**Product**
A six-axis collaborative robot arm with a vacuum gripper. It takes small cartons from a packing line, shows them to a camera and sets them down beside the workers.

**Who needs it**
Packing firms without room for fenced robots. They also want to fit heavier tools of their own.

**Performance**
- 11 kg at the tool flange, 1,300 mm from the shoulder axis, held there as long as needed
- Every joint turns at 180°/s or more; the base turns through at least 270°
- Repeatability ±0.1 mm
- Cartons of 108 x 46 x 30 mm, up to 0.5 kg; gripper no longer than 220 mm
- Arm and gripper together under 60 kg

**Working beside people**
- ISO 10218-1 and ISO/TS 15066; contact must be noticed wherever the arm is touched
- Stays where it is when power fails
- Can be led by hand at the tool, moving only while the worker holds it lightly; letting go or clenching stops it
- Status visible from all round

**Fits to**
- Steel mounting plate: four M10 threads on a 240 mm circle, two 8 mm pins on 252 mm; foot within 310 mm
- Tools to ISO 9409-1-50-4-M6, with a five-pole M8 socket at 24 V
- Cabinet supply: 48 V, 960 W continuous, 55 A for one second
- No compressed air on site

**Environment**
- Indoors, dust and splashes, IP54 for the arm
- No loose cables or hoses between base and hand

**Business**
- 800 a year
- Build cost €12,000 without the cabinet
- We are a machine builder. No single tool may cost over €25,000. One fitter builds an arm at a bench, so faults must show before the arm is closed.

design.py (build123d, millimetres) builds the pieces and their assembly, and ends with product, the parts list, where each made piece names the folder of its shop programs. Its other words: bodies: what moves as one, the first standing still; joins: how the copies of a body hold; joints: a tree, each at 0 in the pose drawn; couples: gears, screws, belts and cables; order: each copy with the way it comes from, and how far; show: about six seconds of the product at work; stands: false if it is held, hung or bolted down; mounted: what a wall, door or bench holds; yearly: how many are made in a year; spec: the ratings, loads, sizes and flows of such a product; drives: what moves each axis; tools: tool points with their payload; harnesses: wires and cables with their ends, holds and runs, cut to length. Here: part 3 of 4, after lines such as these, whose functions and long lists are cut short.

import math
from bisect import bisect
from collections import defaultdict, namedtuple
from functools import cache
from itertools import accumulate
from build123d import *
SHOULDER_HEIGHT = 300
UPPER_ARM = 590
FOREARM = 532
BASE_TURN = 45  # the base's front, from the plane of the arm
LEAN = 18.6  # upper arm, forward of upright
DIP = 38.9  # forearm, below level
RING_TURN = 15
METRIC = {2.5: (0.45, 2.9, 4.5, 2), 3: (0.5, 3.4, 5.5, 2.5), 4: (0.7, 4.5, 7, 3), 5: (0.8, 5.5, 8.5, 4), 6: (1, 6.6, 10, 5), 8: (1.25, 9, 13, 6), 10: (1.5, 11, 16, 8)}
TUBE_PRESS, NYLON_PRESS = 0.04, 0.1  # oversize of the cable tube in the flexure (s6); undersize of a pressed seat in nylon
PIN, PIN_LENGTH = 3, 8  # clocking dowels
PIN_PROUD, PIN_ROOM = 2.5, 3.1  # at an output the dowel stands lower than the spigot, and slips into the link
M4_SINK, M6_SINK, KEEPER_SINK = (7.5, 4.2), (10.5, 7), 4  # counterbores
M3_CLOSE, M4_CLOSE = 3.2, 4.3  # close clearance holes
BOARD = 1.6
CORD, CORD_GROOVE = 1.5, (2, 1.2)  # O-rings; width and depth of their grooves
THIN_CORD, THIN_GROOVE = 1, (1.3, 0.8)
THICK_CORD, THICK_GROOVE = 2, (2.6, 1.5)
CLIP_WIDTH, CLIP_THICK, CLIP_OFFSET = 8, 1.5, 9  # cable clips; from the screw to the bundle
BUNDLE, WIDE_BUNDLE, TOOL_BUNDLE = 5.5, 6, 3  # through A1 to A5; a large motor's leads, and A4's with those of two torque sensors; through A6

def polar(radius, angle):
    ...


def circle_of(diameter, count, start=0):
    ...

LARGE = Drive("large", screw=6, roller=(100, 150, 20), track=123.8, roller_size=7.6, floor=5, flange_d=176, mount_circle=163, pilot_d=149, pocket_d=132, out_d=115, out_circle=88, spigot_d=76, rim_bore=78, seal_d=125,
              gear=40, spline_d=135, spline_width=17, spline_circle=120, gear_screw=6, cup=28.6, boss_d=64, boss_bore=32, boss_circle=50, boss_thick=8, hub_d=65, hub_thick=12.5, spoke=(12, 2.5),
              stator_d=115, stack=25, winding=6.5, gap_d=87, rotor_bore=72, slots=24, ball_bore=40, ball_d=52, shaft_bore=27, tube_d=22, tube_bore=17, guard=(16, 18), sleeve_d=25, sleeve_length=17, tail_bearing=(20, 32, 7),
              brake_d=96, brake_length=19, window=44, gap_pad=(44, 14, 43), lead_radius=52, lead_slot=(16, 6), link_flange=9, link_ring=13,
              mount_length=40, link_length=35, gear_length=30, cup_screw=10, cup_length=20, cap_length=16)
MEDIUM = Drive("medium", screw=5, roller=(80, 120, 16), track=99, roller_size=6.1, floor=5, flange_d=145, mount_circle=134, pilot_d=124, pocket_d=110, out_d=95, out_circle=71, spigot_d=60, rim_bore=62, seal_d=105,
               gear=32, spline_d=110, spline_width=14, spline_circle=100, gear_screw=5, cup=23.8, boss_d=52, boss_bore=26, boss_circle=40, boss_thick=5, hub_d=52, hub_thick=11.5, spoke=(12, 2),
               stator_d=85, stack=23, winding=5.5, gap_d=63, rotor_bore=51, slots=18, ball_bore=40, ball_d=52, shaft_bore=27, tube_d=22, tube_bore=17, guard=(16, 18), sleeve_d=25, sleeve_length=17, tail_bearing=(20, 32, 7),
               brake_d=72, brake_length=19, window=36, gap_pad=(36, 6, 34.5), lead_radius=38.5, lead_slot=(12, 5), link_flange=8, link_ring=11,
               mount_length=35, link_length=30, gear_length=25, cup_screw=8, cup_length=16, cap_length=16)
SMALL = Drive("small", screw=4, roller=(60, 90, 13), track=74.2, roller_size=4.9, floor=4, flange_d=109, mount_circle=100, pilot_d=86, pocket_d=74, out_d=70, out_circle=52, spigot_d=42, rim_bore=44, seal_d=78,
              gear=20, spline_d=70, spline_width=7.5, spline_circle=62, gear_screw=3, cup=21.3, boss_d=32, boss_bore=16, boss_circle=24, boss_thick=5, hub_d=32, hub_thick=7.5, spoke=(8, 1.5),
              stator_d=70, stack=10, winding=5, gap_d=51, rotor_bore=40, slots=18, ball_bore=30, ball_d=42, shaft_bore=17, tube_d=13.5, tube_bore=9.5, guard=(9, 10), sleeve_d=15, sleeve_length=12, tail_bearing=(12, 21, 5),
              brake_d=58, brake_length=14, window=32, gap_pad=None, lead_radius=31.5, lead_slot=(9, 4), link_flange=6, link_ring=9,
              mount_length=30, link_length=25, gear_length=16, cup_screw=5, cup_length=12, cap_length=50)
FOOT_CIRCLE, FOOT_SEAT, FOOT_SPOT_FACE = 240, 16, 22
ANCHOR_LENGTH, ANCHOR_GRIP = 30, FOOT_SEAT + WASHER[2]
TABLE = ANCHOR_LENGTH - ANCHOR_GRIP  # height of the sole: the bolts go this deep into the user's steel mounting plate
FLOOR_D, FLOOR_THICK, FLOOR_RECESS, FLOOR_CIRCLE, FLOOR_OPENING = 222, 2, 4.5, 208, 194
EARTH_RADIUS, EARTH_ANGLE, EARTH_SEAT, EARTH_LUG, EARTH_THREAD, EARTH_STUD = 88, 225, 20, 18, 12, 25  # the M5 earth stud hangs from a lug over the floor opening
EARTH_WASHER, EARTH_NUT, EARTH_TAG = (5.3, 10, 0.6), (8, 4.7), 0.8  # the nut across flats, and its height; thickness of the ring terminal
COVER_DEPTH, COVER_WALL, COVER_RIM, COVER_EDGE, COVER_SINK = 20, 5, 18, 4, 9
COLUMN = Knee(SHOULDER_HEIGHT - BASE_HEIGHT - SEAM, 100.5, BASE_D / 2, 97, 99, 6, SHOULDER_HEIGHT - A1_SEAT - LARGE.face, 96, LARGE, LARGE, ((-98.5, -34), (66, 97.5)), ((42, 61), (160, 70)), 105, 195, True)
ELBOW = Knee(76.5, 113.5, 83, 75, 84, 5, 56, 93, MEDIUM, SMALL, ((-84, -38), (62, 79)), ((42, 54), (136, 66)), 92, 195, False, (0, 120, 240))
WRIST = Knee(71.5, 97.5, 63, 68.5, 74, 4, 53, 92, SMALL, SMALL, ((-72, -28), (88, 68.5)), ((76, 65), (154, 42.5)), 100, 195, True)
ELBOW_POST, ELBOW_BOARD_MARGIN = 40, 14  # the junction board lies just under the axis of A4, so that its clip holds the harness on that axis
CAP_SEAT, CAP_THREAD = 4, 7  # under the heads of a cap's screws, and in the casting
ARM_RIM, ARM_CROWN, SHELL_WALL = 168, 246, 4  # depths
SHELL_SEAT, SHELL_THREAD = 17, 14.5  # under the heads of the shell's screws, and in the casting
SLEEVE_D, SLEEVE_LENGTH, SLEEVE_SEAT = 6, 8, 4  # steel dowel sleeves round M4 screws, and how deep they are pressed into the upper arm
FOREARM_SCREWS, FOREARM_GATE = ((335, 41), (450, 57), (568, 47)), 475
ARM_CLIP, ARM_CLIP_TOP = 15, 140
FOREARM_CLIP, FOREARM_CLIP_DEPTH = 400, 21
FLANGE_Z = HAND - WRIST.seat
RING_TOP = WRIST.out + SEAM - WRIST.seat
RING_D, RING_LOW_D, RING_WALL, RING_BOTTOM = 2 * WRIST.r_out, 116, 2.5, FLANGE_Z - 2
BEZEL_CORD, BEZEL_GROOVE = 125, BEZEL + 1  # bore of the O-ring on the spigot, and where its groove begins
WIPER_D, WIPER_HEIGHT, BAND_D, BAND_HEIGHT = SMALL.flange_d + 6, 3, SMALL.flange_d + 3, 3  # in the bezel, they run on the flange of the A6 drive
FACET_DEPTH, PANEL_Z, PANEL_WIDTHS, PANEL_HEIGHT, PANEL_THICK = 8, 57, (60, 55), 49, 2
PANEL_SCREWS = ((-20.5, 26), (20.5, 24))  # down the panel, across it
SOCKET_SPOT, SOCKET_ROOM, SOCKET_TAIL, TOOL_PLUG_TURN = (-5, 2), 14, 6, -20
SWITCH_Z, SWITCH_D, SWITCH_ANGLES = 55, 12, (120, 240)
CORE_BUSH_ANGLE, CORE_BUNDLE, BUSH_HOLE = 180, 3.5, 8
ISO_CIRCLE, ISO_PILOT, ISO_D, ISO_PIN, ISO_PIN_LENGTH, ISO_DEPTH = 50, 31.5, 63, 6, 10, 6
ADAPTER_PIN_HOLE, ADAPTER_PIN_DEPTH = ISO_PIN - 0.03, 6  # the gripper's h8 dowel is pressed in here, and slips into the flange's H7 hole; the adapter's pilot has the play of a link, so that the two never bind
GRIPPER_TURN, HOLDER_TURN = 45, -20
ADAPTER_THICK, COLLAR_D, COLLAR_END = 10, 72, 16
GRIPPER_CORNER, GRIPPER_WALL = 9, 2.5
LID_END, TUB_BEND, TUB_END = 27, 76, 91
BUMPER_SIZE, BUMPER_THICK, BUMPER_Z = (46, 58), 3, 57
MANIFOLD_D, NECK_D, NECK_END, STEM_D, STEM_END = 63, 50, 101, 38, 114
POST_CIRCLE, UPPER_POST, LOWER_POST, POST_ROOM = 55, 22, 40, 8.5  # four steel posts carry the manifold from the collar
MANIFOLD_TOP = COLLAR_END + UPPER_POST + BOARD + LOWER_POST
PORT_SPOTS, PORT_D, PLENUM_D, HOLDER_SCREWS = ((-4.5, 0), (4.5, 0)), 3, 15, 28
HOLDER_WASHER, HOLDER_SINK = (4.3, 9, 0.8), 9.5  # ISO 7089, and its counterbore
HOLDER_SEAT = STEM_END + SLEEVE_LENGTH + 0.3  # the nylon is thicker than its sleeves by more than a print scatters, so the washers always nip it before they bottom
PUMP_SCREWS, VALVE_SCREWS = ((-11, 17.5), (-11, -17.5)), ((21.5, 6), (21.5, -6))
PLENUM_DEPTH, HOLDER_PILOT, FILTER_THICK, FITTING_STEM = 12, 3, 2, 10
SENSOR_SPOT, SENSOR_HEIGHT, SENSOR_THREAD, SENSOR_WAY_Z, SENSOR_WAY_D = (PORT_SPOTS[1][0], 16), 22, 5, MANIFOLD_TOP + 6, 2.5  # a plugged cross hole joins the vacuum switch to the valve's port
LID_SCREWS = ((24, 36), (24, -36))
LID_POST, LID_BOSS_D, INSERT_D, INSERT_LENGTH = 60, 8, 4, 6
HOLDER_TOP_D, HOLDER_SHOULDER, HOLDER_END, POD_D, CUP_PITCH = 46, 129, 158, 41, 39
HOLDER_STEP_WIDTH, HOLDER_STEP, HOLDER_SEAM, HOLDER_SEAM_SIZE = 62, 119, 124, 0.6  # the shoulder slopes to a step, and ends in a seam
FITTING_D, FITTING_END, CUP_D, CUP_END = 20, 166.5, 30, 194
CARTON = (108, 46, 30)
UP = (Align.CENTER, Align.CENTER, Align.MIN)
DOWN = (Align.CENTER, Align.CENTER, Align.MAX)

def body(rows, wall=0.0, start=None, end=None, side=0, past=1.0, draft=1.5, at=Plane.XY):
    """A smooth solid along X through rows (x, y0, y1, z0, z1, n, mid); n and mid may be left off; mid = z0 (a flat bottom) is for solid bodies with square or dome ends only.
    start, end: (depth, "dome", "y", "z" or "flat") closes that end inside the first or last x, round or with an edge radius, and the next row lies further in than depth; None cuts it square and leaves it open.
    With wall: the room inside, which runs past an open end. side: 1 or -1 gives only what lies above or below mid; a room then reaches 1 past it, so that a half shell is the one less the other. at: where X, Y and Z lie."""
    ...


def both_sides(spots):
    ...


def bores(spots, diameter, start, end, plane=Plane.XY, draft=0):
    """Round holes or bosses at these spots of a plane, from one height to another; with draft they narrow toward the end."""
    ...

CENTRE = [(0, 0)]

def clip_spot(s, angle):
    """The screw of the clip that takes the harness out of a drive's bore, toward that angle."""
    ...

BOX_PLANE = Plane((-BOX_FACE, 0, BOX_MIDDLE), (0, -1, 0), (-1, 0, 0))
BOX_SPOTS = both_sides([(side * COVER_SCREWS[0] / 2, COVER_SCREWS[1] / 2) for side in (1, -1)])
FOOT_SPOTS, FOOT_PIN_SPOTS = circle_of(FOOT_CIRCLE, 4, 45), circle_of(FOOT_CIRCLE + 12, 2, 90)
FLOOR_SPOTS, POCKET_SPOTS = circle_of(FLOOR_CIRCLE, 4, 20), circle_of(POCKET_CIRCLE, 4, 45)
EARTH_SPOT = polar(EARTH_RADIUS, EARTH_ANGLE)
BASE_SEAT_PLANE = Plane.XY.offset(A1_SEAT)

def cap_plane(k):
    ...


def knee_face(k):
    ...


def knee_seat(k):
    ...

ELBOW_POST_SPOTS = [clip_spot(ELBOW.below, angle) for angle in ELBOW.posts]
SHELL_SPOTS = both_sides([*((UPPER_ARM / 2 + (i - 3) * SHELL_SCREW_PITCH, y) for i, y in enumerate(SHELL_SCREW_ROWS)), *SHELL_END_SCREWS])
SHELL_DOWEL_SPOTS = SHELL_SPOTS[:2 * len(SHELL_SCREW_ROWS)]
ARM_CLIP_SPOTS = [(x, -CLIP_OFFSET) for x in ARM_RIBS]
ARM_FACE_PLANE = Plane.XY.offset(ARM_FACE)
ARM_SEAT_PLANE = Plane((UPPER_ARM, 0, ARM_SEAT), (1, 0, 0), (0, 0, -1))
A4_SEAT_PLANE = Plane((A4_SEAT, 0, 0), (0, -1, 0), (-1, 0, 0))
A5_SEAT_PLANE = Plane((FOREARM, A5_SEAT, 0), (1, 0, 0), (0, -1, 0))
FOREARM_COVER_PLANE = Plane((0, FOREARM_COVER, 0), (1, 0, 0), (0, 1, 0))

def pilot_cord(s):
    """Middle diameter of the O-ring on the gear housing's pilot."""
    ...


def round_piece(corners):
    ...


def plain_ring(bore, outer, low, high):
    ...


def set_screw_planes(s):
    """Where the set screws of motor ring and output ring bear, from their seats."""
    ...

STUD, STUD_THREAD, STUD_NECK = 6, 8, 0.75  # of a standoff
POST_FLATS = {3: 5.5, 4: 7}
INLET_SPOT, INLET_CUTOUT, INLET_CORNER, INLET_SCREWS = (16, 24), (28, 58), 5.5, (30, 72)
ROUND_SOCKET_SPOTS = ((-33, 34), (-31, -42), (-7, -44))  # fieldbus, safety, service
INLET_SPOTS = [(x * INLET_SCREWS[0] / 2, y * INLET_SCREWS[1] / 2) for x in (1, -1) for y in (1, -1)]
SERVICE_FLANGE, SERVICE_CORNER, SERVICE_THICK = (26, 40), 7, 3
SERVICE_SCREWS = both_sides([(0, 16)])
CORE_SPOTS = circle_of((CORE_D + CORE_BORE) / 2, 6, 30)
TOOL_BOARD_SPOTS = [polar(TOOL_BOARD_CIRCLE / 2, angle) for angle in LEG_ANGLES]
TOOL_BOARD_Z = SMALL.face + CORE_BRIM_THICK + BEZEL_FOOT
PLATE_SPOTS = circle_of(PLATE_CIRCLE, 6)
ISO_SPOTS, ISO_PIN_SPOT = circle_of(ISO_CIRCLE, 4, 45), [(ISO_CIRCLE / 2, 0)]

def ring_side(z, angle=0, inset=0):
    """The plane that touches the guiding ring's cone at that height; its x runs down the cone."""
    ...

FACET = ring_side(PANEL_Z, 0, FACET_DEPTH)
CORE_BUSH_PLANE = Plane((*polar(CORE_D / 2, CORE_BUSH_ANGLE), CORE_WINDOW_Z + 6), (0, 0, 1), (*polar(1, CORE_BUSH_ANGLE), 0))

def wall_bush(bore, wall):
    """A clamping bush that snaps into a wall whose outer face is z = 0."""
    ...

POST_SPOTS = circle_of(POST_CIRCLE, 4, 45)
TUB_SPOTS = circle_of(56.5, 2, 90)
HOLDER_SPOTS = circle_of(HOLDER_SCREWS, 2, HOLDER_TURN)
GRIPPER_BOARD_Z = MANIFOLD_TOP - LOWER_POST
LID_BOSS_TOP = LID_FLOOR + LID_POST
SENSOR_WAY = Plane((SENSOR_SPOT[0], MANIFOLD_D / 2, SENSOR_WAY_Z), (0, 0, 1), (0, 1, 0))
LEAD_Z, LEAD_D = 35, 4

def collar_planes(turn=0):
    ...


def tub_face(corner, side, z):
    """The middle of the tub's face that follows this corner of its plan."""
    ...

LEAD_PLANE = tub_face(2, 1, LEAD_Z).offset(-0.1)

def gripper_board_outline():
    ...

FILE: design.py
def make_gripper_board():
    with BuildPart() as board:
        extrude(gripper_board_outline(), BOARD)
        with Locations(POST_SPOTS):
            Hole(M4_CLOSE / 2)
    return board.part


def make_lead_grip():
    return wall_bush(LEAD_D, GRIPPER_WALL + 0.1)


CUP_SPOTS = [(0, side * CUP_PITCH / 2) for side in (1, -1)]


def make_cup_holder():
    """Two pods under a sloping shoulder; the air forks inside it."""
    with BuildPart() as holder:
        for z, length, width in ((STEM_END, HOLDER_TOP_D, POD_D), (HOLDER_STEP, HOLDER_STEP_WIDTH, POD_D + 1), (HOLDER_SEAM - HOLDER_SEAM_SIZE, HOLDER_STEP_WIDTH, POD_D + 1),
                                 (HOLDER_SEAM + 0.2, HOLDER_STEP_WIDTH - 2 * HOLDER_SEAM_SIZE, POD_D + 1 - 2 * HOLDER_SEAM_SIZE), (HOLDER_SHOULDER, CUP_PITCH + POD_D - 6, POD_D - 1), (HOLDER_SHOULDER + 12, CUP_PITCH + 10, 14)):
            with BuildSketch(Plane.XY.offset(z)):
                SlotOverall(length, width, rotation=90)
        loft(ruled=True)
        with BuildPart(mode=Mode.PRIVATE) as pod:
            Cylinder(POD_D / 2, HOLDER_END - HOLDER_SHOULDER + 5, align=DOWN)
            fillet(pod.edges().filter_by(GeomType.CIRCLE), 8)
        with Locations([(x, y, HOLDER_END) for x, y in CUP_SPOTS]):
            add(pod.part)
        add(bores(CENTRE, PLENUM_D - 0.3, STEM_END, STEM_END - HOLDER_PILOT))
        add(bores(CENTRE, 10, STEM_END - HOLDER_PILOT, HOLDER_SHOULDER + 5) + bores(CUP_SPOTS, 7, HOLDER_END, HOLDER_SHOULDER - 4), mode=Mode.SUBTRACT)
        add(bores([(0, HOLDER_SHOULDER)], 6, -CUP_PITCH / 2, CUP_PITCH / 2, Plane.XZ), mode=Mode.SUBTRACT)
        add(bores(CUP_SPOTS, FITTING_STEM + 0.1, HOLDER_END, HOLDER_END - 9), mode=Mode.SUBTRACT)
        with Locations([(x, y, HOLDER_END) for x, y in circle_of(HOLDER_SCREWS, 2)]):  # its screws go in from below, through steel sleeves
            CounterBoreHole((SLEEVE_D - NYLON_PRESS) / 2, HOLDER_SINK / 2, HOLDER_END - HOLDER_SEAT)
    return holder.part


def make_insert():  # knurled and pressed in hot; drawn smooth
    return plain_ring(3, INSERT_D, -INSERT_LENGTH, 0)


def make_cup_fitting():
    """The cup's neck is stretched over its spigot and held by the barb."""
    return round_piece([(5, HOLDER_END - 8), (FITTING_STEM, HOLDER_END - 8, 0.5), (FITTING_STEM, HOLDER_END), (FITTING_D, HOLDER_END), (FITTING_D, FITTING_END),
                        (12.5, FITTING_END), (12.5, FITTING_END + 7), (14, FITTING_END + 7), (11, FITTING_END + 10), (5, FITTING_END + 10)])


def make_suction_cup():
    folds = [(22, 0), (23, 7), (26, 11), (24, 14), (CUP_D - 1, 19), (25.5, 23), (CUP_D, CUP_END - FITTING_END)]
    with BuildPart() as cup:
        with BuildSketch(Plane.XZ) as wall:
            Polygon(*[(d / 2, FITTING_END + z) for d, z in [(12, 7), (12, 0), *folds, *((d - 3.5, z) for d, z in folds[:0:-1])]], align=None)
            fillet(wall.vertices().filter_by_position(Axis.Y, FITTING_END + 8, CUP_END - 1), 1.5)
        revolve(axis=Axis.Z)
    return cup.part


def make_carton():
    with BuildPart() as carton:
        Box(CARTON[1], CARTON[0], CARTON[2], align=UP)
        fillet(carton.edges(), 1)
    return carton.part


# ---- What each piece is

PIECES = {}
CAST, BAR, SHEET, WHITE, ORANGE, GREY = "aluminium A356", "aluminium 6061-T6", "aluminium 5052-H32", "#f1eee8", "#ff4a00 plastic", "#3c403e"


def made(name, material, finish):
    PIECES[name] = {"folder": name.lower().replace(" ", "_"), "material": material, "finish": finish}


def bought(name, what, material=None, finish=None, grams=None, threads=None):
    PIECES[name] = {key: value for key, value in dict(bought=what, material=material, finish=finish, grams=grams, threads=threads).items() if value}


def thread(male, d, pitch, start, end):
    return {"male": male, "d": d, "pitch": pitch, "from": [0, 0, start], "to": [0, 0, end]}


# Shell, caps, covers and floor plate lie on a bead of sealant, which isn't drawn
for name in ("Base", "Column", "Upper arm", "Arm shell", "Elbow", "Forearm", "Wrist"):
    made(name, CAST, f"{WHITE} paint")
for name, finish in (("Forearm cover", f"{WHITE} plastic"), ("Column cap", ORANGE), ("Elbow cap", ORANGE), ("Wrist dome", ORANGE), ("Guiding ring", f"{GREY} plastic"),
                     ("Gripper lid", "#e4dfcc plastic"), ("Gripper tub", "#e4dfcc plastic")):
    made(name, "PC-ABS", finish)
for name in ("Ring core", "Tool flange", "Tool adapter"):
    made(name, BAR, "anodised aluminium")
for name in ("Gripper collar", "Manifold"):
    made(name, BAR, "#c9b996 anodised aluminium")
made("Floor plate", SHEET, "aluminium")
made("Connector cover", BAR, f"{GREY} paint")
made("Light ring", "PC", "#8dffc4 plastic")
made("Light bezel", "ABS", f"{GREY} plastic")
made("Socket panel", SHEET, "black paint")
made("Bumper", "rubber NBR", "#1c2745 rubber")
made("Cup holder", "PA12", "#e9e4d8 plastic")
made("Fast torque flexure", "alloy steel 42CrMo4", "blackened steel")
made("Elbow board", "FR4", "green")
made("Tool board", "FR4", "green")
made("Gripper board", "FR4", "green")

# Gear torque; grams of circular spline, flexspline, wave generator; motor torque and amps; grams of stack, windings, magnets; roller bearing kN and grams; brake and its grams
RATINGS = {LARGE: (345, (850, 340, 470), "4.3 N m, 48 V, 27.6 A rms", (549, 372, 367), 50.9, (832, 618), "7 N m, 48 V, 12 W", (610, 85, 45)),
           MEDIUM: (178, (445, 178, 245), "2.4 N m, 48 V, 15.5 A rms", (291, 173, 191), 42.1, (402, 298), "3.2 N m, 48 V, 10 W", (270, 38, 16)),
           SMALL: (52, (130, 56, 75), "0.75 N m, 48 V, 6.4 A rms", (89, 104, 72), 24.3, (173, 127), "0.8 N m, 48 V, 6 W", (120, 26, 10))}
GEAR_PARTS = (("circular spline", "cast iron"), ("flexspline", "alloy steel"), ("wave generator", "bearing steel"))
for s, (gear_torque, gear_grams, motor, motor_grams, roller_load, roller_grams, brake, brake_grams) in RATINGS.items():
    size, heavy = s.name.title(), s.ball_bore / 40
    for name in ("gear housing", "motor housing", "end shield", "rear cap", "seal ring", "cable tube"):
        made(f"{size} {name}", BAR, "anodised aluminium" if (s, name) == (SMALL, "gear housing") else "aluminium")
    for name in ("output flange", "rotor shaft"):
        made(f"{size} {name}", "aluminium 7075-T6", "anodised aluminium")
    made(f"{size} torque flexure", "alloy steel 42CrMo4", "blackened steel")
    made(f"{size} drive board", "FR4", "green")
    for (name, material), grams in zip(GEAR_PARTS, gear_grams):
        bought(f"{size} {name}", f"strain wave reducer, high-torque hollow cup set {s.gear}, 100 to 1, {gear_torque} N m", material, "bright steel", grams)
        if s is SMALL:
            bought(f"Fast {name}", f"strain wave reducer, hollow cup set {s.gear}, 50 to 1, 25 N m", material, "bright steel", grams)
    for (name, material, finish), grams in zip((("stator stack", "laminated silicon steel", "steel"), ("stator windings", "copper, potted", "copper"), ("magnet ring", "steel ring with neodymium magnets", "nickel")), motor_grams):
        bought(f"{size} {name}", f"frameless torque motor {s.stator_d} x {s.stack}, bore {s.rotor_bore}, {motor}, wound for {4400 if s is SMALL else 3400} rpm", material, finish, grams)
    for name, grams, ball_grams in zip(("outer ring", "inner ring"), roller_grams, (15, 17)):
        bought(f"{size} roller {name}", f"crossed roller bearing {s.roller_bore} x {s.roller_d} x {s.roller_width}, split outer ring, {roller_load} kN", "bearing steel", "ground steel", grams)
        if s is not MEDIUM:
            bought(f"{size} ball {name}", f"thin section bearing {s.ball_bore} x {s.ball_d} x {s.BALL_WIDTH}, radial, sealed, C4", "bearing steel", "ground steel", ball_grams * heavy)
            bought(f"{size} tail {name}", "thin section bearing {} x {} x {}, radial, sealed".format(*s.tail_bearing), "bearing steel", "ground steel", 9 if s is LARGE else 3)
    for (name, material, finish), grams in zip((("brake coil", "mild steel S235", "zinc steel"), ("brake armature", "mild steel S235", "grey steel"), ("brake disc", "steel with linings", "black linings")), brake_grams):
        bought(f"{size} {name}", f"spring-applied hollow-shaft brake {brake}, {s.brake_d} x {s.brake_length}", material, finish, grams)
    bought(f"{size} encoder reader", f"absolute encoder reader with three heads and a non-volatile turn counter, 5 V, {s.reader_d} across", "glass-epoxy board", "green", s.reader_d / 6)
    bought(f"{size} gauge board", f"digital torque sensor: two bridges of foil shear gauges, each with a 24 bit converter, temperature compensated, RS-485, 5 V, {s.hub_d - 1} across", "glass-epoxy board", "green", s.hub_d / 10)
    bought(f"{size} output seal", f"rotary shaft seal {s.out_d} x {s.seal_d} x 5, nbr", "rubber", "black rubber", s.out_d / 8)
    bought(f"{size} pilot O-ring", f"ORING {pilot_cord(s) - CORD:g}x{CORD}")
    bought(f"{size} face O-ring", f"ORING {s.spline_d}x{THIN_CORD}")
    bought(f"{size} hub seal", f"soft lip seal {s.hub_d} x {s.rim_bore} x {s.HUB_SEAL}, nbr, without spring", "rubber", "black rubber", s.hub_d / 10)
    for name in ("outer", "inner"):
        bought(f"{size} {name} shim", "shim ring {:g} x {:g} x {:g}, chosen from 0.2 to 0.5 in steps of 0.02".format(*s.shims[name]), "spring steel", "bright steel", s.roller_d / 35)
    bought(f"{size} lead liner", "oval sleeve grommet {} x {}".format(*s.lead_slot), "silicone", "black rubber", 0.2)
    if s.gap_pad:
        bought(f"{size} gap pad", "thermal gap pad {} x {} x 4, 6 W/m K, insulating, self-adhesive".format(*s.gap_pad), "silicone", "grey rubber", s.gap_pad[1] / 2)
    if s is not MEDIUM:
        made(f"{size} bearing retainer", SHEET, "aluminium")
        bought(f"{size} seal sleeve", f"hardened inner ring IR {s.stub_d} x {s.sleeve_d} x {s.sleeve_length}, ground free of lead", "bearing steel", "ground steel", 23 if s is LARGE else 6)
        bought(f"{size} wave spring", f"wave washer {s.ball_d - 5} x {s.ball_d - 1}, 3 mm free, for bearing preload", "spring steel", "blackened steel", 1.5)
        bought(f"{size} bore seal", f"rotary shaft seal {s.sleeve_d} x {s.tail_bore} x 4, nbr", "rubber", "black rubber", 2)
        bought(f"{size} mouth guard", "flanged edge guard bush {} x {}, with a rounded mouth".format(*s.guard), "POM", "white plastic", s.guard[0] / 20)
        for name, outer, bore, bits, grams, seat in zip(("motor", "output"), (s.tail_d + 9, s.tail_d - 5), (s.tail_d, s.stub_d), (18, 20), (40, 14), set_screw_planes(s)):
            bought(f"{size} {name} shim", "shim ring {:g} x {:g} x {:g}, chosen from 0.1 to 1 in steps of 0.05".format(*s.shims[name]), "spring steel", "bright steel", bore / 50)
            bought(f"{size} {name} code ring", f"magnetic encoder code ring {outer}, bore {bore}, absolute {bits} bit", "steel", "black magnetic rim on steel", grams * heavy,
                   [{"male": False, "d": 2.5, "pitch": METRIC[2.5][0], "from": [bore / 2, 0, seat.origin.Z], "to": [outer / 2, 0, seat.origin.Z]}])

STANDOFFS = {**{f"Standoff {length}": (3, length) for length in (SMALL.post, LARGE.post, LID_POST)}, **{f"Standoff {length}": (4, length) for length in (UPPER_POST, LOWER_POST)}, "Elbow standoff": (3, ELBOW_POST)}
for name, (d, length) in STANDOFFS.items():
    material, finish = ("brass", "brass") if d == 3 else ("steel", "zinc steel")
    bought(name, f"male-female hexagon standoff M{d} x {length} + {STUD}, {POST_FLATS[d]} across flats, {material}", material, finish, round(length * POST_FLATS[d] ** 2 / 145, 1),
           [thread(True, d, METRIC[d][0], -STUD_NECK, -STUD), thread(False, d, METRIC[d][0], length, length - STUD_THREAD)])
bought("Dowel", f"ISO2338 {PIN}x{PIN_LENGTH}")
bought("Anchor bolt", f"ISO4762 M10x{ANCHOR_LENGTH}", finish="zinc steel")
bought("Washer M10", "ISO7089 M10", finish="zinc steel")
bought("Washer M4", "ISO7089 M4", finish="zinc steel")
bought("Earth stud", f"ISO4026 M5x{EARTH_STUD}", finish="zinc steel")
bought("Earth nut", "ISO4032 M5", finish="zinc steel")
bought("Earth washer", "serrated contact washer {} x {} x {}".format(*EARTH_WASHER), "spring steel", "zinc steel", 0.3)
bought("Flange dowel", f"parallel pin {ISO_PIN} h8 x {ISO_PIN_LENGTH}", "steel", "ground steel", 2.2)
bought("Dowel sleeve", f"hollow dowel {SLEEVE_D} x {SLEEVE_LENGTH}, bore {M4_CLOSE}", "steel", "ground steel", 0.9)
bought("Holder O-ring", f"ORING {PLENUM_D}x{THICK_CORD}")
bought("Guide band", f"slit guide band {SMALL.flange_d} x {BAND_D} x {BAND_HEIGHT}", "PTFE", "white plastic", 3)
bought("Ring wiper", f"rotary lip seal {SMALL.flange_d} x {WIPER_D} x {WIPER_HEIGHT}, nbr, without spring", "rubber", "black rubber", 4)
bought("Bezel O-ring", f"ORING {BEZEL_CORD}x{THICK_CORD}")
bought("Power inlet", "heavy-duty bulkhead connector, 2 poles and earth, 40 A", "zinc die casting", "nickel", 110)
bought("Power plug", "heavy-duty angled hood with M25 gland, 2 poles and earth, 40 A", "aluminium die casting", "light grey paint", 190)
for name, poles in (("Round socket", 5), ("Safety socket", 8)):
    bought(name, f"M12 panel connector, A-coded, {poles} poles, M16 x 1.5", "brass", "nickel", 18, [thread(True, 16, 1.5, 0, -9), thread(True, 12, 1, 4, 14)])
bought("Service socket", "M12 flange connector, A-coded, 5 poles, for two M3", "zinc die casting", "nickel", 24, [thread(True, 12, 1, 4, 14)])
bought("Green plug", "M12 cable plug, 5 poles, green", "brass and TPU", "#2f9e4f plastic", 20, [thread(False, 12, 1, 5, 14)])
for name, poles in (("Metal plug", 5), ("Safety plug", 8)):
    bought(name, f"M12 cable plug, {poles} poles, screened", "brass", "nickel", 35, [thread(False, 12, 1, 5, 14)])
bought("Tool socket", "M8 panel connector, 5 poles, 3 A", "brass", "nickel", 6, [thread(True, 8, 1, 0, 11)])
bought("Socket nut", "panel nut M8 x 1", "brass", "blackened steel", 1, [thread(False, 8, 1, 0, 2)])
bought("Tool plug", "M8 angled cable plug, 5 poles, 3 A", "brass and TPU", "black plastic", 9, [thread(False, 8, 1, 5, 11)])
bought("Enabling switch", "three-position enabling switch, 12 mm, snap-in, 24 V 0.1 A, with leads: two contacts closed in the middle, two that open when squeezed", "PA6", "black plastic", 6)
bought("Vacuum pump", "diaphragm vacuum pump 24 V 8 W, -0.6 bar, manifold mounted, with port seal", "PPS and steel", "black plastic", 95)
bought("Release valve", "solenoid valve 2/2 normally closed 24 V 1 W, manifold mounted, with port seal", "PBT and steel", "black plastic", 25)
bought("Vacuum switch", "vacuum switch 24 V, PNP, set to -0.4 bar, M5 port with seal", "PBT and brass", "black plastic", 6, [thread(True, 5, METRIC[5][0], 0, -4)])
bought("Air filter", f"rimmed wire gauze filter disc {PLENUM_D} x {FILTER_THICK}, 50 micron", "stainless steel", "stainless steel", 1)
for name, bore in (("Wide", BUNDLE), ("Small", TOOL_BUNDLE)):
    bought(f"{name} cable bush", f"split clamping bush for a {bore} mm bundle", "rubber", "black rubber", 1)
for name, bore in (("Large", WIDE_BUNDLE), ("Small", BUNDLE)):
    bought(f"{name} cable clip", f"P-clip {bore}, nylon, for M3", "PA6", "black plastic", 1)
bought("Core bush", f"split clamping bush for a {CORE_BUNDLE} mm bundle, long neck", "rubber", "black rubber", 1)
bought("Lead grip", f"strain relief bush for {LEAD_D} mm cable", "rubber", "black rubber", 1)
bought("Cup fitting", f"suction cup fitting with a {FITTING_STEM} mm stem", "PA6", "white plastic", 5)
bought("Insert", f"INSERT M3x{INSERT_LENGTH}")
bought("Suction cup", f"bellows suction cup {CUP_D} mm, 2.5 folds, 24 N", "silicone", "#0a8a3c rubber", 6)
bought("Carton", "folding carton {} x {} x {}, filled".format(*CARTON), "card", "white paint", 60)
PIECES["Carton"]["prop"] = True


# ---- Where each copy stands, what it moves with, and the order of assembly

PLACES, BODIES, JOINS, JOINTS, COUPLES, DRIVES = defaultdict(list), defaultdict(list, base=[]), [], [], [], []
SCREW_KINDS = {"Screw": ("ISO4762", "blackened steel"), "Sunk screw": ("ISO10642", "blackened steel"), "Button screw": ("ISO7380", "stainless steel"), "Set screw": ("ISO4026", "blackened steel")}
FITTED = {}  # of each drive, what its wires end on
FLIP = Rot(180, 0, 0)
LEAD_CLIP = Pos(*LARGE.post_spots[2], LARGE.board - BOARD) * Rot(0, 0, LARGE.POST_ANGLE + 150) * FLIP  # holds a large motor's leads, under a screw of the board


class Bench:
    """The steps of one sub-assembly. Places and ways are given in its frame; a way of 1 or -1 runs along the copy's own z."""

    def __init__(self, name, frame, body):
        self.name, self.frame, self.body, self.steps = name, frame, body, []

    def copy(self, name, at=Location(), body=None):
        PLACES[name].append(self.frame * at)
        BODIES[body or self.body].append(copy := f"{name}-{len(PLACES[name])}")
        return copy

    def step(self, copies, way, travel, at=Location()):
        plane = Plane(self.frame * at)
        move = {"from": [round(v, 6) for v in plane.z_dir * way], "travel": travel} if way else {}
        self.steps.append({"put": copies, **move})
        return copies

    def fit(self, name, way=0, travel=60, at=Location(), body=None, **joins):
        copy, = self.step([self.copy(name, at, body)], way, travel, at)
        JOINS.extend([copy, other, how] for how, other in joins.items())
        return copy

    def row(self, name, at, spots, way=1, travel=20, body=None, **joins):
        """Copies at these spots of a place; with a way of -1 they are turned over and come from below."""
        copies = self.step([self.copy(name, at * Pos(x, y) * (FLIP if way < 0 else Location()), body) for x, y in spots], way, travel, at)
        JOINS.extend([copy, other, how] for copy in copies for how, other in joins.items())
        return copies

    def screws(self, d, length, at, spots=CENTRE, way=1, body=None, kind="Screw"):
        standard, finish = SCREW_KINDS[kind]
        bought(name := f"{kind} M{d}x{length}", f"{standard} M{d}x{length}", finish=finish)
        return self.row(name, at, spots, way, length + 2, body)

    def bearing(self, name, z, way, inner_body, outer_body):
        """Both rings of a ball bearing; gives the inner one."""
        return self.step([self.copy(f"{name} inner ring", Pos(Z=z), inner_body), self.copy(f"{name} outer ring", Pos(Z=z), outer_body)], way, 40)[0]

    def aside(self, name, body=None, at=Location()):
        return Bench(name, self.frame * at, body or self.body)

    def take(self, other, way, travel, at=None):
        self.steps.append({"group": other.name, "steps": other.steps})
        self.step([f"@{other.name}"], way, travel, self.frame.inverse() * other.frame if at is None else at)


Joint = namedtuple("Joint", "name size frame on moves ratio rated peak speed limit angle backward", defaults=[False])


def cartridge(j, turned):
    """Builds one drive aside, and lists its joint; turned is the frame of its output."""
    s, size, spin = j.size, j.size.name.title(), f"{j.name} rotor"
    shared, gear = "Small" if s is SMALL else "Large", "Fast" if j.ratio == 50 else size
    drive = Bench(f"{j.name} drive", j.frame, j.on)
    housing = drive.fit(f"{size} gear housing")
    turn = j.frame.inverse() * turned
    output = drive.aside(f"{j.name} output", j.moves, turn)
    flexure = output.fit(f"{gear} torque flexure")  # under the press it stands on hub and rim alike, so that the spokes bear no thrust
    gauge = output.fit(f"{size} gauge board", 1, 30, glue=flexure)
    inner, _ = output.step([output.copy(f"{size} roller inner ring", Pos(Z=s.floor)), output.copy(f"{size} roller outer ring", Pos(Z=s.floor), j.on)], 1, 30)
    JOINS.append([inner, flexure, "press"])
    tube = output.fit(f"{size} cable tube", 1, 160, press=flexure)
    output.fit(f"{size} hub seal", -1, 140, press=flexure)
    cup = output.fit(f"{gear} flexspline", -1, 140)
    output.screws(s.cup_screw, s.cup_length, Pos(Z=s.boss - s.boss_thick), s.cup_spots, -1)
    output.fit(f"{shared} seal sleeve", -1, 40, Pos(Z=s.sleeve_back), press=tube)
    output.fit(f"{shared} mouth guard", 1, 20, press=tube)
    drive.take(output, 1, 160)
    # Each ring's height over its joint face, and the depth of the land that comes on it, are gauged; its shim is their difference and the nip.
    drive.fit(f"{size} outer shim", 1, 20, Pos(Z=s.top))
    drive.fit(f"{size} inner shim", 1, 20, Pos(Z=s.top), j.moves)
    lid = drive.aside(f"{j.name} seal")
    ring = lid.fit(f"{size} seal ring")
    lid.fit(f"{size} output seal", 1, 10, press=ring)
    drive.take(lid, 1, 20)
    drive.screws(3, 16, Pos(Z=s.clamp), s.ring_keepers)
    flange = drive.fit(f"{size} output flange", 1, 20, turn, j.moves)
    drive.screws(3, 16, turn * Pos(Z=s.face - KEEPER_SINK), s.flange_keepers, body=j.moves)
    drive.row("Dowel", turn * Pos(Z=s.face + PIN_PROUD - PIN_LENGTH), s.out_pin, body=j.moves, press=flange)
    drive.row("Dowel", Pos(Z=PIN_LENGTH / 2), s.mount_pin, -1, press=housing)
    drive.fit(f"{size} pilot O-ring", -1, 130, Pos(Z=-4 - CORD_GROOVE[0] / 2))
    drive.fit(f"{gear} circular spline", -1, 120)
    drive.screws(s.gear_screw, s.gear_length, Pos(Z=s.spline_back), s.gear_spots, -1)

    # The front bearing is fixed both ways, and takes the wave generator's thrust; the rear one floats on its spring.
    motor = drive.aside(f"{j.name} motor")
    case = motor.fit(f"{size} motor housing")
    stack, windings = motor.step([motor.copy(f"{size} stator stack"), motor.copy(f"{size} stator windings")], -1, 60)
    JOINS.append([stack, case, "glue"])
    front_ring = motor.bearing(f"{shared} ball", s.front_ball, 1, spin, j.on)
    motor.fit(f"{shared} bearing retainer", 1, 20, Pos(Z=s.relief))
    motor.screws(3, 6, Pos(Z=s.case_front), s.retainer_spots, kind="Sunk screw")
    rotor = motor.aside(spin, spin)
    shaft = rotor.fit(f"{size} rotor shaft")
    magnets = rotor.fit(f"{size} magnet ring", -1, 80, glue=shaft)
    JOINS.extend([inner, shaft, "press"] for inner in (front_ring, rotor.bearing(f"{shared} ball", s.rear_ball, -1, spin, j.on)))
    motor.take(rotor, -1, 80)
    motor.fit(f"{shared} wave spring", -1, 30, Pos(Z=s.rear_ball - s.WAVE))
    shield = motor.fit(f"{size} end shield", -1)
    motor.fit(f"{size} lead liner", -1, 20, glue=shield)
    motor.screws(3, 10, Pos(Z=s.cap_seat), s.shield_spots, -1)
    cam = motor.fit(f"{gear} wave generator", 1, body=spin)
    motor.screws(3, 12, Pos(Z=s.cam_back + s.CAM_WEB), s.cam_spots, body=spin)
    motor.fit(f"{size} face O-ring", 1, 30, Pos(Z=s.joint - THIN_GROOVE[1] / 2))
    drive.take(motor, -1, 120)  # the wave generator goes in last, turned slowly by the rotor's tail
    if s.flanged:
        drive.screws(3, 12, Pos(Z=s.relief), s.motor_spots, -1)

    drive.fit(f"{shared} bore seal", -1, 30, Pos(Z=s.bore_seal), spin, press=shaft)
    drive.bearing(f"{shared} tail", s.shaft_end, -1, j.moves, spin)
    coil, *_ = drive.step([drive.copy(f"{size} brake coil"), drive.copy(f"{size} brake armature"), drive.copy(f"{size} brake disc", body=spin)], -1, 40)
    drive.screws(3, s.brake_length + 6, Pos(Z=s.brake_back), s.brake_spots, -1)
    # With the rear cap held on, the depth from the reader's seat to each shoulder is gauged; the shims then give both rings their gap within 0.05.
    for name, body, seat in zip(("output", "motor"), (j.moves, spin), set_screw_planes(s)[::-1]):
        drive.fit(f"{shared} {name} shim", -1, 20, Pos(Z=s.code_seat), body)
        drive.fit(f"{shared} {name} code ring", -1, 20, Pos(Z=s.code_seat), body)
        drive.screws(2.5, 5, Pos(Z=s.code_seat) * seat.offset(5).location, body=body, kind="Set screw")
    cap = drive.fit(f"{size} rear cap", -1, 50)
    drive.screws(3, s.cap_length, Pos(Z=s.cap_brim), s.cap_spots, -1)
    reader = drive.fit(f"{size} encoder reader", -1, 20)
    drive.screws(2.5, 6, Pos(Z=s.cap_back), s.reader_spots, -1, kind="Button screw")
    drive.row(f"Standoff {s.post}", Pos(Z=s.cap_brim), s.post_spots, -1, 40)
    if s.gap_pad:
        drive.fit(f"{size} gap pad", -1, 20, glue=cap)
    board = drive.fit(f"{size} drive board", 1, 20, Pos(Z=s.board) * FLIP)
    lead_clip = drive.fit("Large cable clip", 1, 10, LEAD_CLIP) if s is LARGE else None
    drive.screws(3, 8, Pos(Z=s.board - BOARD), s.post_spots[:2] if lead_clip else s.post_spots, -1)
    if lead_clip:
        drive.screws(3, 10, LEAD_CLIP * Pos(Z=2 * CLIP_THICK))
    bush = drive.fit("Small cable bush" if j.moves == "hand" else "Wide cable bush", 1, 20, Pos(Z=s.board) * FLIP, snap=board)
    FITTED[j.name] = dict(windings=windings, coil=coil, reader=reader, gauge=gauge, board=board, bush=bush, lead_clip=lead_clip, output=turned, clips=[])

    hinge, axis = {"type": "hinge", "at": list(j.frame.position)}, Plane(j.frame).z_dir
    links = {"on": j.moves, "moves": j.on, "axis": list(-axis)} if j.backward else {"on": j.on, "moves": j.moves, "axis": list(axis)}
    JOINTS.append({"name": j.name, **hinge, **links, "range": [round(-j.limit - j.angle, 1), round(j.limit - j.angle, 1)]})
    JOINTS.append({"name": spin, **hinge, "on": j.on, "moves": spin, "axis": list(axis)})
    COUPLES.append({"follows": spin, "drive": j.name, "ratio": -j.ratio, "between": [cam, cup], "unit": True})
    DRIVES.append({"joint": j.name, "by": [stack, magnets], "rated": j.rated, "peak": j.peak, "speed": j.speed, "brake": True})
    return drive


ON_BASE = Pos(Z=TABLE) * Rot(0, 0, BASE_TURN)
ON_COVER = ON_BASE * BOX_PLANE.location
ON_EARTH = ON_BASE * Pos(*EARTH_SPOT, EARTH_SEAT) * FLIP
ON_EARTH_TAG = ON_EARTH * Pos(Z=EARTH_WASHER[2] + EARTH_NUT[1])
ON_COLUMN = Plane((0, 0, TABLE + SHOULDER_HEIGHT), (0, -1, 0), (0, 0, 1)).location
ON_ARM = Pos(Z=TABLE + SHOULDER_HEIGHT) * Rot(0, LEAN - 90, 0) * Rot(90, 0, 0)
ON_FOREARM = Pos((ON_ARM * Pos(UPPER_ARM, 0, 0)).position) * Rot(0, DIP, 0)
ON_ELBOW = ON_FOREARM * Rot(-90, 0, 0)
ON_WRIST = Plane((ON_FOREARM * Pos(FOREARM, 0, 0)).position, (0, 0, -1), (0, -1, 0)).location
ON_RING = Pos((ON_WRIST * knee_seat(WRIST).location).position) * Rot(0, 0, RING_TURN - 90) * FLIP
ON_FLANGE = ON_RING * Pos(Z=FLANGE_Z)
ON_GRIPPER = ON_FLANGE * Rot(0, 0, GRIPPER_TURN)

# Torques in N m and speeds in degrees a second at the joint; limit: travel each way; angle: as drawn, about the drive's z.
# Rated: no more than the gear bears or the motor gives through it at 80%. Level and loaded, the arm asks 310 of A2, 130 of A3, and 24 of A4 and A5 (45 with the load at the cups).
# The controller keeps the ranges, and keeps the links clear of the base and of each other.
# A4 rides backward in the forearm, whose bend would keep a straight driver from its output screws.
AXES = [Joint("A1", LARGE, ON_BASE * BASE_SEAT_PLANE.location, "base", "column", 100, 340, 530, 200, 185, -BASE_TURN),
        Joint("A2", LARGE, ON_COLUMN * knee_seat(COLUMN).location, "column", "upper arm", 100, 340, 530, 200, 140, -LEAN),
        Joint("A3", MEDIUM, ON_ARM * ARM_SEAT_PLANE.location, "upper arm", "elbow", 100, 178, 333, 200, 150, 90 - LEAN + DIP),
        Joint("A4", SMALL, ON_FOREARM * A4_SEAT_PLANE.location, "forearm", "elbow", 100, 52, 107, 230, 180, 0, backward=True),
        Joint("A5", SMALL, ON_FOREARM * A5_SEAT_PLANE.location, "forearm", "wrist", 100, 52, 107, 260, 110, DIP - 90),
        Joint("A6", SMALL, ON_WRIST * knee_seat(WRIST).location, "wrist", "hand", 50, 25, 56, 430, 220, -RING_TURN)]
# The piece that each drive turns, its place, and the face that is screwed on the drive's output
LINKS = [("Column", ON_COLUMN, ON_COLUMN * knee_face(COLUMN).location), ("Upper arm", ON_ARM, ON_ARM * ARM_FACE_PLANE.location), ("Elbow", ON_ELBOW, ON_ELBOW * knee_face(ELBOW).location),
         ("Forearm", ON_FOREARM, ON_ELBOW * knee_seat(ELBOW).location), ("Wrist", ON_WRIST, ON_WRIST * knee_face(WRIST).location), ("Ring core", ON_RING, ON_RING * Pos(Z=SMALL.face))]


def flange_clip(index, angle):
    s = AXES[index].size
    return LINKS[index][2] * Pos(*clip_spot(s, angle), s.link_flange + 1.5) * Rot(0, 0, angle)


CLIPS = {"A1": [flange_clip(0, COLUMN.clip)], "A2": [flange_clip(1, ARM_CLIP), *(ON_ARM * Pos(x, y, ARM_CLIP_TOP) for x, y in ARM_CLIP_SPOTS)], "A3": [flange_clip(2, ELBOW.clip)],
         "A4": [ON_FOREARM * FOREARM_COVER_PLANE.location * Pos(FOREARM_CLIP, -CLIP_OFFSET, -FOREARM_CLIP_DEPTH)], "A5": [flange_clip(4, WRIST.clip)], "A6": []}
ON_ELBOW_BOARD = LINKS[2][2] * Pos(Z=MEDIUM.link_flange + 1.5 + ELBOW_POST)
ELBOW_CLIP = ON_ELBOW_BOARD * Pos(*ELBOW_POST_SPOTS[0], BOARD)


def build_junction(robot):
    """The elbow's board goes in when the output screws of A3 and A4 are tight; the clip that takes the twist of A4 is screwed through it into a standoff."""
    robot.row("Elbow standoff", ON_ELBOW_BOARD * Pos(Z=-ELBOW_POST), ELBOW_POST_SPOTS, body="elbow")
    robot.fit("Elbow board", 1, 20, ON_ELBOW_BOARD, "elbow")
    robot.screws(3, 8, ON_ELBOW_BOARD * Pos(Z=BOARD), ELBOW_POST_SPOTS[1:], body="elbow")
    FITTED["A4"]["elbow_clip"] = robot.fit("Large cable clip", 1, 10, ELBOW_CLIP, "elbow")
    robot.screws(3, 10, ELBOW_CLIP * Pos(Z=2 * CLIP_THICK), body="elbow")


def build_arm(robot):
    robot.fit("Base", at=ON_BASE)
    robot.fit("Earth stud", 1, 30, ON_EARTH * Pos(Z=EARTH_STUD - EARTH_THREAD))
    robot.fit("Earth washer", 1, 30, ON_EARTH)
    robot.fit("Earth nut", 1, 30, ON_EARTH * Pos(Z=EARTH_WASHER[2]))
    for j, (link, place, on_face) in zip(AXES, LINKS):
        s, carrier, body = j.size, robot, j.moves
        if j.backward:
            carrier, body = robot.aside(link, j.on), j.on
            carrier.fit(link, at=place)
        carrier.take(cartridge(j, on_face * Pos(Z=-s.face)), 1, 170)
        carrier.screws(s.screw, s.mount_length, j.frame * Pos(Z=s.clamp), s.mount_spots, body=j.on)
        if j.backward:
            robot.take(carrier, -1, 50, j.frame)
        else:
            robot.step([robot.copy(link, place, body)], 1, 50, j.frame)
        robot.screws(s.screw, s.link_length, on_face * Pos(Z=s.link_flange), s.out_spots, body=j.moves)
        for at in CLIPS[j.name]:
            FITTED[j.name]["clips"].append(robot.fit("Small cable clip", 1, 10, at, body))
            robot.screws(3, 8, at * Pos(Z=2 * CLIP_THICK), body=body)
        if j.backward:
            build_junction(robot)


def build_connectors(robot):
    panel = robot.aside("connector panel", at=ON_COVER)
    panel.fit("Connector cover")
    inlet_place = Pos(*INLET_SPOT, COVER_DEPTH)
    inlet = panel.fit("Power inlet", 1, 30, inlet_place)
    panel.screws(3, 8, inlet_place * Pos(Z=3), INLET_SPOTS)
    for name, spot in zip(("Round socket", "Safety socket", "Service socket"), ROUND_SOCKET_SPOTS):
        panel.fit(name, 1, 20, Pos(*spot, COVER_DEPTH))
    panel.screws(3, 8, Pos(*ROUND_SOCKET_SPOTS[2], COVER_DEPTH + SERVICE_THICK), SERVICE_SCREWS, kind="Button screw")
    robot.take(panel, 1, 40)
    robot.screws(4, 20, ON_COVER * Pos(Z=COVER_DEPTH - COVER_SINK), BOX_SPOTS)
    robot.fit("Earth nut", 1, 30, ON_EARTH_TAG * Pos(Z=EARTH_TAG))
    robot.fit("Floor plate", -1, 20, ON_BASE * Pos(Z=FLOOR_RECESS - FLOOR_THICK))
    robot.screws(4, 10, ON_BASE * Pos(Z=FLOOR_RECESS - FLOOR_THICK), FLOOR_SPOTS, -1, kind="Button screw")
    for spot in FOOT_SPOTS:
        robot.fit("Washer M10", 1, 50, ON_BASE * Pos(*spot, FOOT_SEAT))
        robot.fit("Anchor bolt", 1, 60, ON_BASE * Pos(*spot, ANCHOR_GRIP))
    robot.fit("Power plug", 1, 40, ON_COVER * inlet_place, snap=inlet)
    for name, spot in zip(("Green plug", "Safety plug", "Metal plug"), ROUND_SOCKET_SPOTS):
        robot.fit(name, 1, 20, ON_COVER * Pos(*spot, COVER_DEPTH))


TOOL_PLUG_PLACE = FACET.location * Pos(*SOCKET_SPOT) * Rot(0, 0, TOOL_PLUG_TURN)


def build_guiding_ring(robot):
    hand = robot.aside("hand", "hand", ON_RING)
    steady = hand.aside("bezel", at=Pos(Z=RING_TOP))
    bezel = steady.fit("Light bezel")
    steady.fit("Guide band", -1, 20)
    steady.fit("Ring wiper", -1, 20, press=bezel)
    steady.fit("Bezel O-ring", 1, 30, Pos(Z=BEZEL_GROOVE + THICK_GROOVE[0] / 2))
    hand.take(steady, 1, 90)
    hand.fit("Core bush", 1, 20, CORE_BUSH_PLANE.location, snap="Ring core-1")
    hand.fit("Tool board", 1, 60, Pos(Z=TOOL_BOARD_Z))
    hand.screws(3, 8, Pos(Z=TOOL_BOARD_Z + BOARD), TOOL_BOARD_SPOTS)
    hand.fit("Tool flange", 1, 20)
    hand.screws(4, 10, Pos(Z=RING_BOTTOM - RING_WALL - M4_SINK[1]), CORE_SPOTS)
    sleeve = hand.aside("guiding ring")
    ring = sleeve.fit("Guiding ring")
    sleeve.fit("Light ring", -1, 20, glue=ring)
    panel = sleeve.aside("socket panel", at=FACET.location)
    panel.fit("Socket panel")
    panel.fit("Tool socket", -1, 20, Pos(*SOCKET_SPOT))
    panel.fit("Socket nut", 1, 20, Pos(*SOCKET_SPOT, PANEL_THICK))
    sleeve.take(panel, 1, 20)
    sleeve.screws(2.5, 8, FACET.location * Pos(Z=PANEL_THICK), both_sides(PANEL_SCREWS), kind="Button screw")
    for angle in SWITCH_ANGLES:
        sleeve.fit("Enabling switch", 1, 20, ring_side(SWITCH_Z, angle).location, snap=ring)
    hand.take(sleeve, 1, 100)
    hand.screws(3, 8, Pos(Z=RING_BOTTOM), PLATE_SPOTS, kind="Button screw")
    robot.steps += hand.steps


def close_covers(robot):
    for name, place, k, body in (("Column cap", ON_COLUMN, COLUMN, "column"), ("Elbow cap", ON_ELBOW, ELBOW, "elbow"), ("Wrist dome", ON_WRIST, WRIST, "wrist")):
        robot.fit(name, 1, 80, rim := place * cap_plane(k).location, body)
        robot.screws(3, 10, rim * Pos(Z=CAP_SEAT), both_sides(k.screws), body=body)
    robot.fit("Forearm cover", 1, 80, rim := ON_FOREARM * FOREARM_COVER_PLANE.location, "forearm")
    robot.screws(3, 10, rim * Pos(Z=CAP_SEAT), both_sides(FOREARM_SCREWS), body="forearm")
    robot.row("Dowel sleeve", ON_ARM * Pos(Z=ARM_RIM - SLEEVE_SEAT), SHELL_DOWEL_SPOTS, body="upper arm", press="Upper arm-1")
    robot.fit("Arm shell", 1, 90, rim := ON_ARM * Pos(Z=ARM_RIM), "upper arm")
    robot.screws(4, 30, rim * Pos(Z=SHELL_SEAT), SHELL_SPOTS, body="upper arm")

def build_gripper(robot):
    tool = robot.aside("gripper", "hand", ON_GRIPPER)
    tool.fit("Manifold")
    tool.screws(3, 4, SENSOR_WAY.offset(-1).location, kind="Set screw")
    tool.fit("Vacuum switch", 1, 30, Pos(*SENSOR_SPOT, MANIFOLD_TOP) * FLIP)
    tool.fit("Air filter", 1, 20, Pos(Z=STEM_END - HOLDER_PILOT))
    tool.fit("Holder O-ring", 1, 10, Pos(Z=STEM_END - THICK_GROOVE[1] / 2))
    tub = tool.fit("Gripper tub", 1, 100)
    tool.fit("Lead grip", 1, 20, LEAD_PLANE.location, snap=tub)
    tool.screws(3, 8, Pos(Z=TUB_END), TUB_SPOTS)
    tool.row("Insert", Pos(Z=LID_BOSS_TOP), LID_SCREWS, -1, 70, press=tub)
    tool.row(f"Standoff {LID_POST}", Pos(Z=LID_BOSS_TOP), LID_SCREWS, -1, 70)
    fork = tool.aside("cup holder", at=(holder := Rot(0, 0, HOLDER_TURN)))
    pods = fork.fit("Cup holder")
    fork.row("Dowel sleeve", Pos(Z=STEM_END + SLEEVE_LENGTH), circle_of(HOLDER_SCREWS, 2), -1, press=pods)
    tool.take(fork, 1, 20)
    tool.row("Washer M4", Pos(Z=HOLDER_SEAT), HOLDER_SPOTS, 1, 40)
    tool.screws(4, 16, Pos(Z=HOLDER_SEAT + HOLDER_WASHER[2]), HOLDER_SPOTS)
    for name, spots in (("Vacuum pump", PUMP_SCREWS), ("Release valve", VALVE_SCREWS)):
        tool.fit(name, -1, 70)
        tool.screws(3, 8, Pos(Z=MANIFOLD_TOP - 3), spots, -1)
    tool.row(f"Standoff {LOWER_POST}", Pos(Z=MANIFOLD_TOP), POST_SPOTS, -1, 70)
    tool.fit("Gripper board", 1, 30, Pos(Z=GRIPPER_BOARD_Z) * FLIP)
    tool.row(f"Standoff {UPPER_POST}", Pos(Z=GRIPPER_BOARD_Z - BOARD), POST_SPOTS, -1)
    tool.fit("Gripper lid", -1, 30)
    tool.screws(3, 8, Pos(Z=COLLAR_END), LID_SCREWS, -1)
    tool.fit("Gripper collar", -1, 20)
    tool.screws(4, 8, Pos(Z=ADAPTER_THICK + M4_SINK[1]), POST_SPOTS, -1)
    for side, spot in zip((1, -1), CUP_SPOTS):
        tool.fit("Bumper", 1, 10, tub_face(0, side, BUMPER_Z).location, glue=tub)
        fitting = tool.fit("Cup fitting", 1, 20, holder * Pos(*spot), glue=pods)
        tool.fit("Suction cup", 1, 20, holder * Pos(*spot), snap=fitting)
    pinned = robot.aside("tool adapter", "hand", ON_FLANGE)
    adapter = pinned.fit("Tool adapter")
    pinned.row("Flange dowel", Pos(Z=ADAPTER_PIN_DEPTH), ISO_PIN_SPOT, -1, press=adapter)
    robot.take(pinned, 1, 20)
    robot.screws(6, 12, ON_FLANGE * Pos(Z=ADAPTER_THICK - M6_SINK[1]), ISO_SPOTS, body="hand")
    robot.take(tool, 1, 30)
    for plane in collar_planes():
        robot.screws(4, 12, ON_GRIPPER * plane.offset(COLLAR_D / 2).location, body="hand", kind="Sunk screw")
    robot.fit("Tool plug", 1, 20, ON_RING * TOOL_PLUG_PLACE, "hand")
    robot.fit("Carton", 1, 20, ON_GRIPPER * holder * Pos(Z=CUP_END), "hand")


ROBOT = Bench("robot", Location(), "base")
for stage in (build_arm, build_connectors, build_guiding_ring, close_covers, build_gripper):
    stage(ROBOT)


# ---- Wiring
# Rails: 48 V of protective extra-low voltage, 20 A without end and 55 A for the second that a fast lift lasts, behind a slow 20 A fuse in the control cabinet.
# It runs on XT60 plugs from the inlet to the board of A3, and on VH plugs with two 10 A contacts to each pole from there to A6; AWG12, or two AWG16, carry that fuse's current all the way.
# The wrist takes 17.6 A with all three axes at rated torque and full speed, and up to 24 A for a tenth of a second. The AWG22 to the tool board lies behind the 2 A fuse of A6's board.
# Each drive board makes 12 V (gates), 5 V (encoders, torque sensor) and 3.3 V; the tool board makes 24 V, limited to 1.25 A, for the gripper, another 24 V for light ring and enabling switches, and its own 5 V and 3.3 V.
# Each motor hangs on its board's three-phase bridge (J5), each brake on its switch (J6), both encoders on J7.
# A torque sensor sends both its readings, with a checksum, on a twisted RS-485 pair to the next board outward (J8); those of A3 and A4 share one pair from the elbow's board to that of A4.
# Through the joints all wires are loose and the pairs have no jacket: at the ends of the travel none is twisted past four fifths of what it bears.
# Bus: a twisted CAN pair, and five 24 V lines of the cabinet's safety relay. If STO1 or STO2 drops, each through switches of its own, every motor loses its torque and the brakes close.
# ENABLE1 and ENABLE2 come from the enabling switches, through no processor. RELEASE comes from a key switch, and lets a brake be lifted while the motors stay dead.
# The tool board's outputs OUT1 and OUT2 work the pump and the release valve through the gripper board; the vacuum switch answers on IN1.

HARNESSES = []
BUS_WIRES = (("CANH", "yellow"), ("CANL", "green"), ("STO1", "orange"), ("STO2", "violet"), ("ENABLE1", "brown"), ("ENABLE2", "blue"), ("RELEASE", "pink"))
CAN_SOCKET_WIRES, CAN_SOCKET_PINS = (("SCREEN", "grey"), ("CAN_GND", "black"), *BUS_WIRES[:2]), (1, 3, 4, 5)  # CiA 303-1
GAUGE_WIRES = (("+5V", "red"), ("GND", "black"), ("TORQUE_A", "white"), ("TORQUE_B", "grey"))
PAIRED = dict((*BUS_WIRES[:2], *GAUGE_WIRES[2:]))
ENCODER_WIRES = (("+5V", "red"), ("GND", "black"), ("SCK", "yellow"), ("MISO", "green"), ("CS1", "white"), ("CS2", "grey"))
TOOL_WIRES = (("+24V", "brown"), ("OUT2", "white"), ("GND", "blue"), ("OUT1", "black"), ("IN1", "grey"))
MOTOR_WIRES = {LARGE: ("AWG12", 27.3), MEDIUM: ("AWG16", 14.4), SMALL: ("AWG20", 5.5)}
XT_POLES, VH_POLES = ("GND", "+48V"), ("GND", "GND", "+48V", "+48V")
# Size, amps in each pole, and the pins of the wires at both ends: those of the return first. Through A1 two wires are twisted together in each solder cup.
SUPPLY_WIRES = {"inlet": ("AWG12", 20, "12", "12"), "A1": ("AWG16", 18, "1122", "1122"), "A2": ("AWG12", 18, "12", "12"),
                "A3": ("AWG16", 17.6, "1234", "1234"), "A4": ("AWG16", 12, "1234", "1234"), "A5": ("AWG16", 5.7, "1234", "1234"), "A6": ("AWG22", 0.7, "15", "12")}


def enabling_wires(switch):
    """For each channel the middle contact, then the one that opens when squeezed: the two switches' middle contacts lie in parallel, the others in series."""
    nets = [net for n in (1, 2) for net in ("+24V_RING", f"HELD{n}", *(f"HELD{n}", f"CALM{n}", f"ENABLE{n}")[switch - 1:switch + 1])]
    return list(zip(nets, ("red", "white", "yellow", "green", "orange", "grey", "violet", "blue")))


def spot(frame, x=0, y=0, z=0):
    return [round(v, 2) for v in (frame * Pos(x, y, z)).position]


def heading(frame, *way):
    return [round(v, 4) for v in ((frame * Pos(*way)).position - frame.position).normalized()]


def end(copy, by, frame, at, out, row=None, **more):
    return {"on": copy, "by": by, "at": spot(frame, *at), "out": heading(frame, *out), **({"row": heading(frame, *row)} if row else {}), **more}


def plug(board, ref, threaded=False):
    """Threaded: the wires go through a bore, and get their housing after it."""
    return {"board": board, "ref": ref, "keyed": "by length and label", **({"fitted_in_place": True} if threaded else {})}


def hold(frame, at, along, by=None):
    return {"at": spot(frame, *at), "along": heading(frame, *along), **({"by": by} if by else {})}


def clip_hold(bundle, at, clip):
    return hold(at, (0, CLIP_OFFSET, bundle / 2 + CLIP_THICK + 0.5), (1, 0, 0), clip)


def signals(kinds, a, b, size="AWG28", amps=0.1):
    return [[net, f"{a}.{pin}", f"{b}.{pin}", f"{size} PTFE flex {'twisted ' * (net in PAIRED)}{colour}", amps] for pin, (net, colour) in enumerate(kinds, 1)]


def can_pair(a, b, first=(1, 1)):
    """first: the pin of CANH at each end; CANL is on the next."""
    return {"kind": "2x0.08 twisted PTFE robot cable", "d": 1.6, "from": a, "to": b, "cores": [[net, str(first[0] + i), str(first[1] + i), colour, 0.1] for i, (net, colour) in enumerate(BUS_WIRES[:2])]}


def stop_lines(a, b):
    return signals(BUS_WIRES, a, b)[2:]


def supply(source, a, b):
    size, amps, near, far = SUPPLY_WIRES[source]
    count, plus = len(near) // 2, "FUSED>+48V" if source == "A6" else "+48V"
    poles = [("GND", "black")] * count + [(plus, "red")] * count
    return [[net, f"{a}.{first}", f"{b}.{last}", f"{size} PTFE flex {colour}", amps / count] for first, last, (net, colour) in zip(near, far, poles)]


def harness(name, after, ends, runs, holds=None, **contents):
    """A run is given as (from, points, to); its free length comes from the cutting list."""
    lengths = CUT_LENGTHS.get(name) or [0] * len(runs)
    HARNESSES.append({"name": name, "after": after, "ends": ends, "holds": holds or {}, "runs": [[a, length, *rest] for (a, *rest), length in zip(runs, lengths)], **contents})


def wire_cartridge(j):
    s, f, has = j.size, j.frame, FITTED[j.name]
    (size, amps), r, side = MOTOR_WIRES[s], s.lead_radius, s.lead_slot[0] / 2 + 2
    way = ("motor", spot(f, r, 0, s.shield_back - 3), spot(f, r + 2, -3, s.board - 6))
    runs, holds = [(*way, "board")], {}
    if has["lead_clip"]:
        runs, holds = [(*way, "clip"), ("clip", *(spot(f, x, y, s.board - 9) for x, y in ROUND_THE_BRIDGE), "board")], {"clip": clip_hold(WIDE_BUNDLE, f * LEAD_CLIP, has["lead_clip"])}
    harness(f"{j.name} motor", has["bush"], {"motor": end(has["windings"], "lead", f, (r, 0, s.stack_back - s.winding), (0, 0, -1), (0, 1, 0), pitch=s.lead_slot[1] / 2), "board": plug(has["board"], "J5", True)},
            runs, holds, wires=[[phase, f"motor.{pin}", f"board.{pin}", f"{size} PTFE {colour}", amps] for pin, phase, colour in zip((1, 2, 3), "UVW", ("brown", "black", "grey"))])
    harness(f"{j.name} brake", has["bush"], {"coil": end(has["coil"], "lead", f, (*polar(s.brake_d / 2, 22), s.brake_back + 4), (*polar(1, 22), 0), (0, 0, 1), pitch=1.5), "board": plug(has["board"], "J6")},
            [("coil", spot(f, r + 5, side, s.board - 3), "board")], wires=signals((("FUSED", "red"), ("BRAKE", "blue")), "coil", "board", "AWG26", 0.3))
    harness(f"{j.name} encoders", has["bush"], {"reader": end(has["reader"], "lead", f, (s.tail_d / 2, 0, s.cap_back - 1.7), (1, 0, 0), (0, 1, 0), pitch=1), "board": plug(has["board"], "J7")},
            [("reader", spot(f, r, side - 1, s.board - 2), "board")], wires=signals(ENCODER_WIRES, "reader", "board"))


def leaving(j):
    """Ends, holds and runs from a drive board to the bush in its middle, and the lead of that drive's torque sensor."""
    s, has = j.size, FITTED[j.name]
    ends = {"power": plug(has["board"], "J2", True), "bus": plug(has["board"], "J4", True),
            "gauge": end(has["gauge"], "lead", has["output"], (*polar(s.gauge_radius, GAUGE_LEADS[j.name]), s.hub_top + 1), (0, 0, 1), (*polar(1, GAUGE_LEADS[j.name] + 90), 0), pitch=0.8)}
    return ends, {"bush": hold(j.frame, (0, 0, s.board - BOARD), (0, 0, 1), has["bush"])}, [("power", "bush"), ("bus", "bush")]


def clips(j):
    return {f"clip{i}": clip_hold(BUNDLE, at, clip) | {"after": clip} for i, (at, clip) in enumerate(zip(CLIPS[j.name], FITTED[j.name]["clips"]), 1)}


def bore_mouth(j):
    return spot(j.frame, z=j.size.tube_head + 3)


def arriving(board, after, threaded=True):
    return {name: plug(board, ref, threaded) | {"after": after} for name, ref in (("power in", "J1"), ("bus in", "J3"), ("torque", "J8"))}


def wire_link(j, board, after, fork):
    """Threaded through a drive on the bench; clipped and plugged into the next board as these come."""
    ends, holds, runs = leaving(j)
    stops, far = [*clips(j), "fork"], arriving(board, after)
    runs += [("bush", bore_mouth(j), stops[0]), ("gauge", stops[0]), *zip(stops, stops[1:]), *(("fork", name) for name in far)]
    harness(f"{j.name} link", FITTED[j.name]["bush"], ends | far, runs, holds | clips(j) | {"fork": fork},
            wires=supply(j.name, "power", "power in") + signals(BUS_WIRES, "bus", "bus in") + signals(GAUGE_WIRES, "gauge", "torque"))
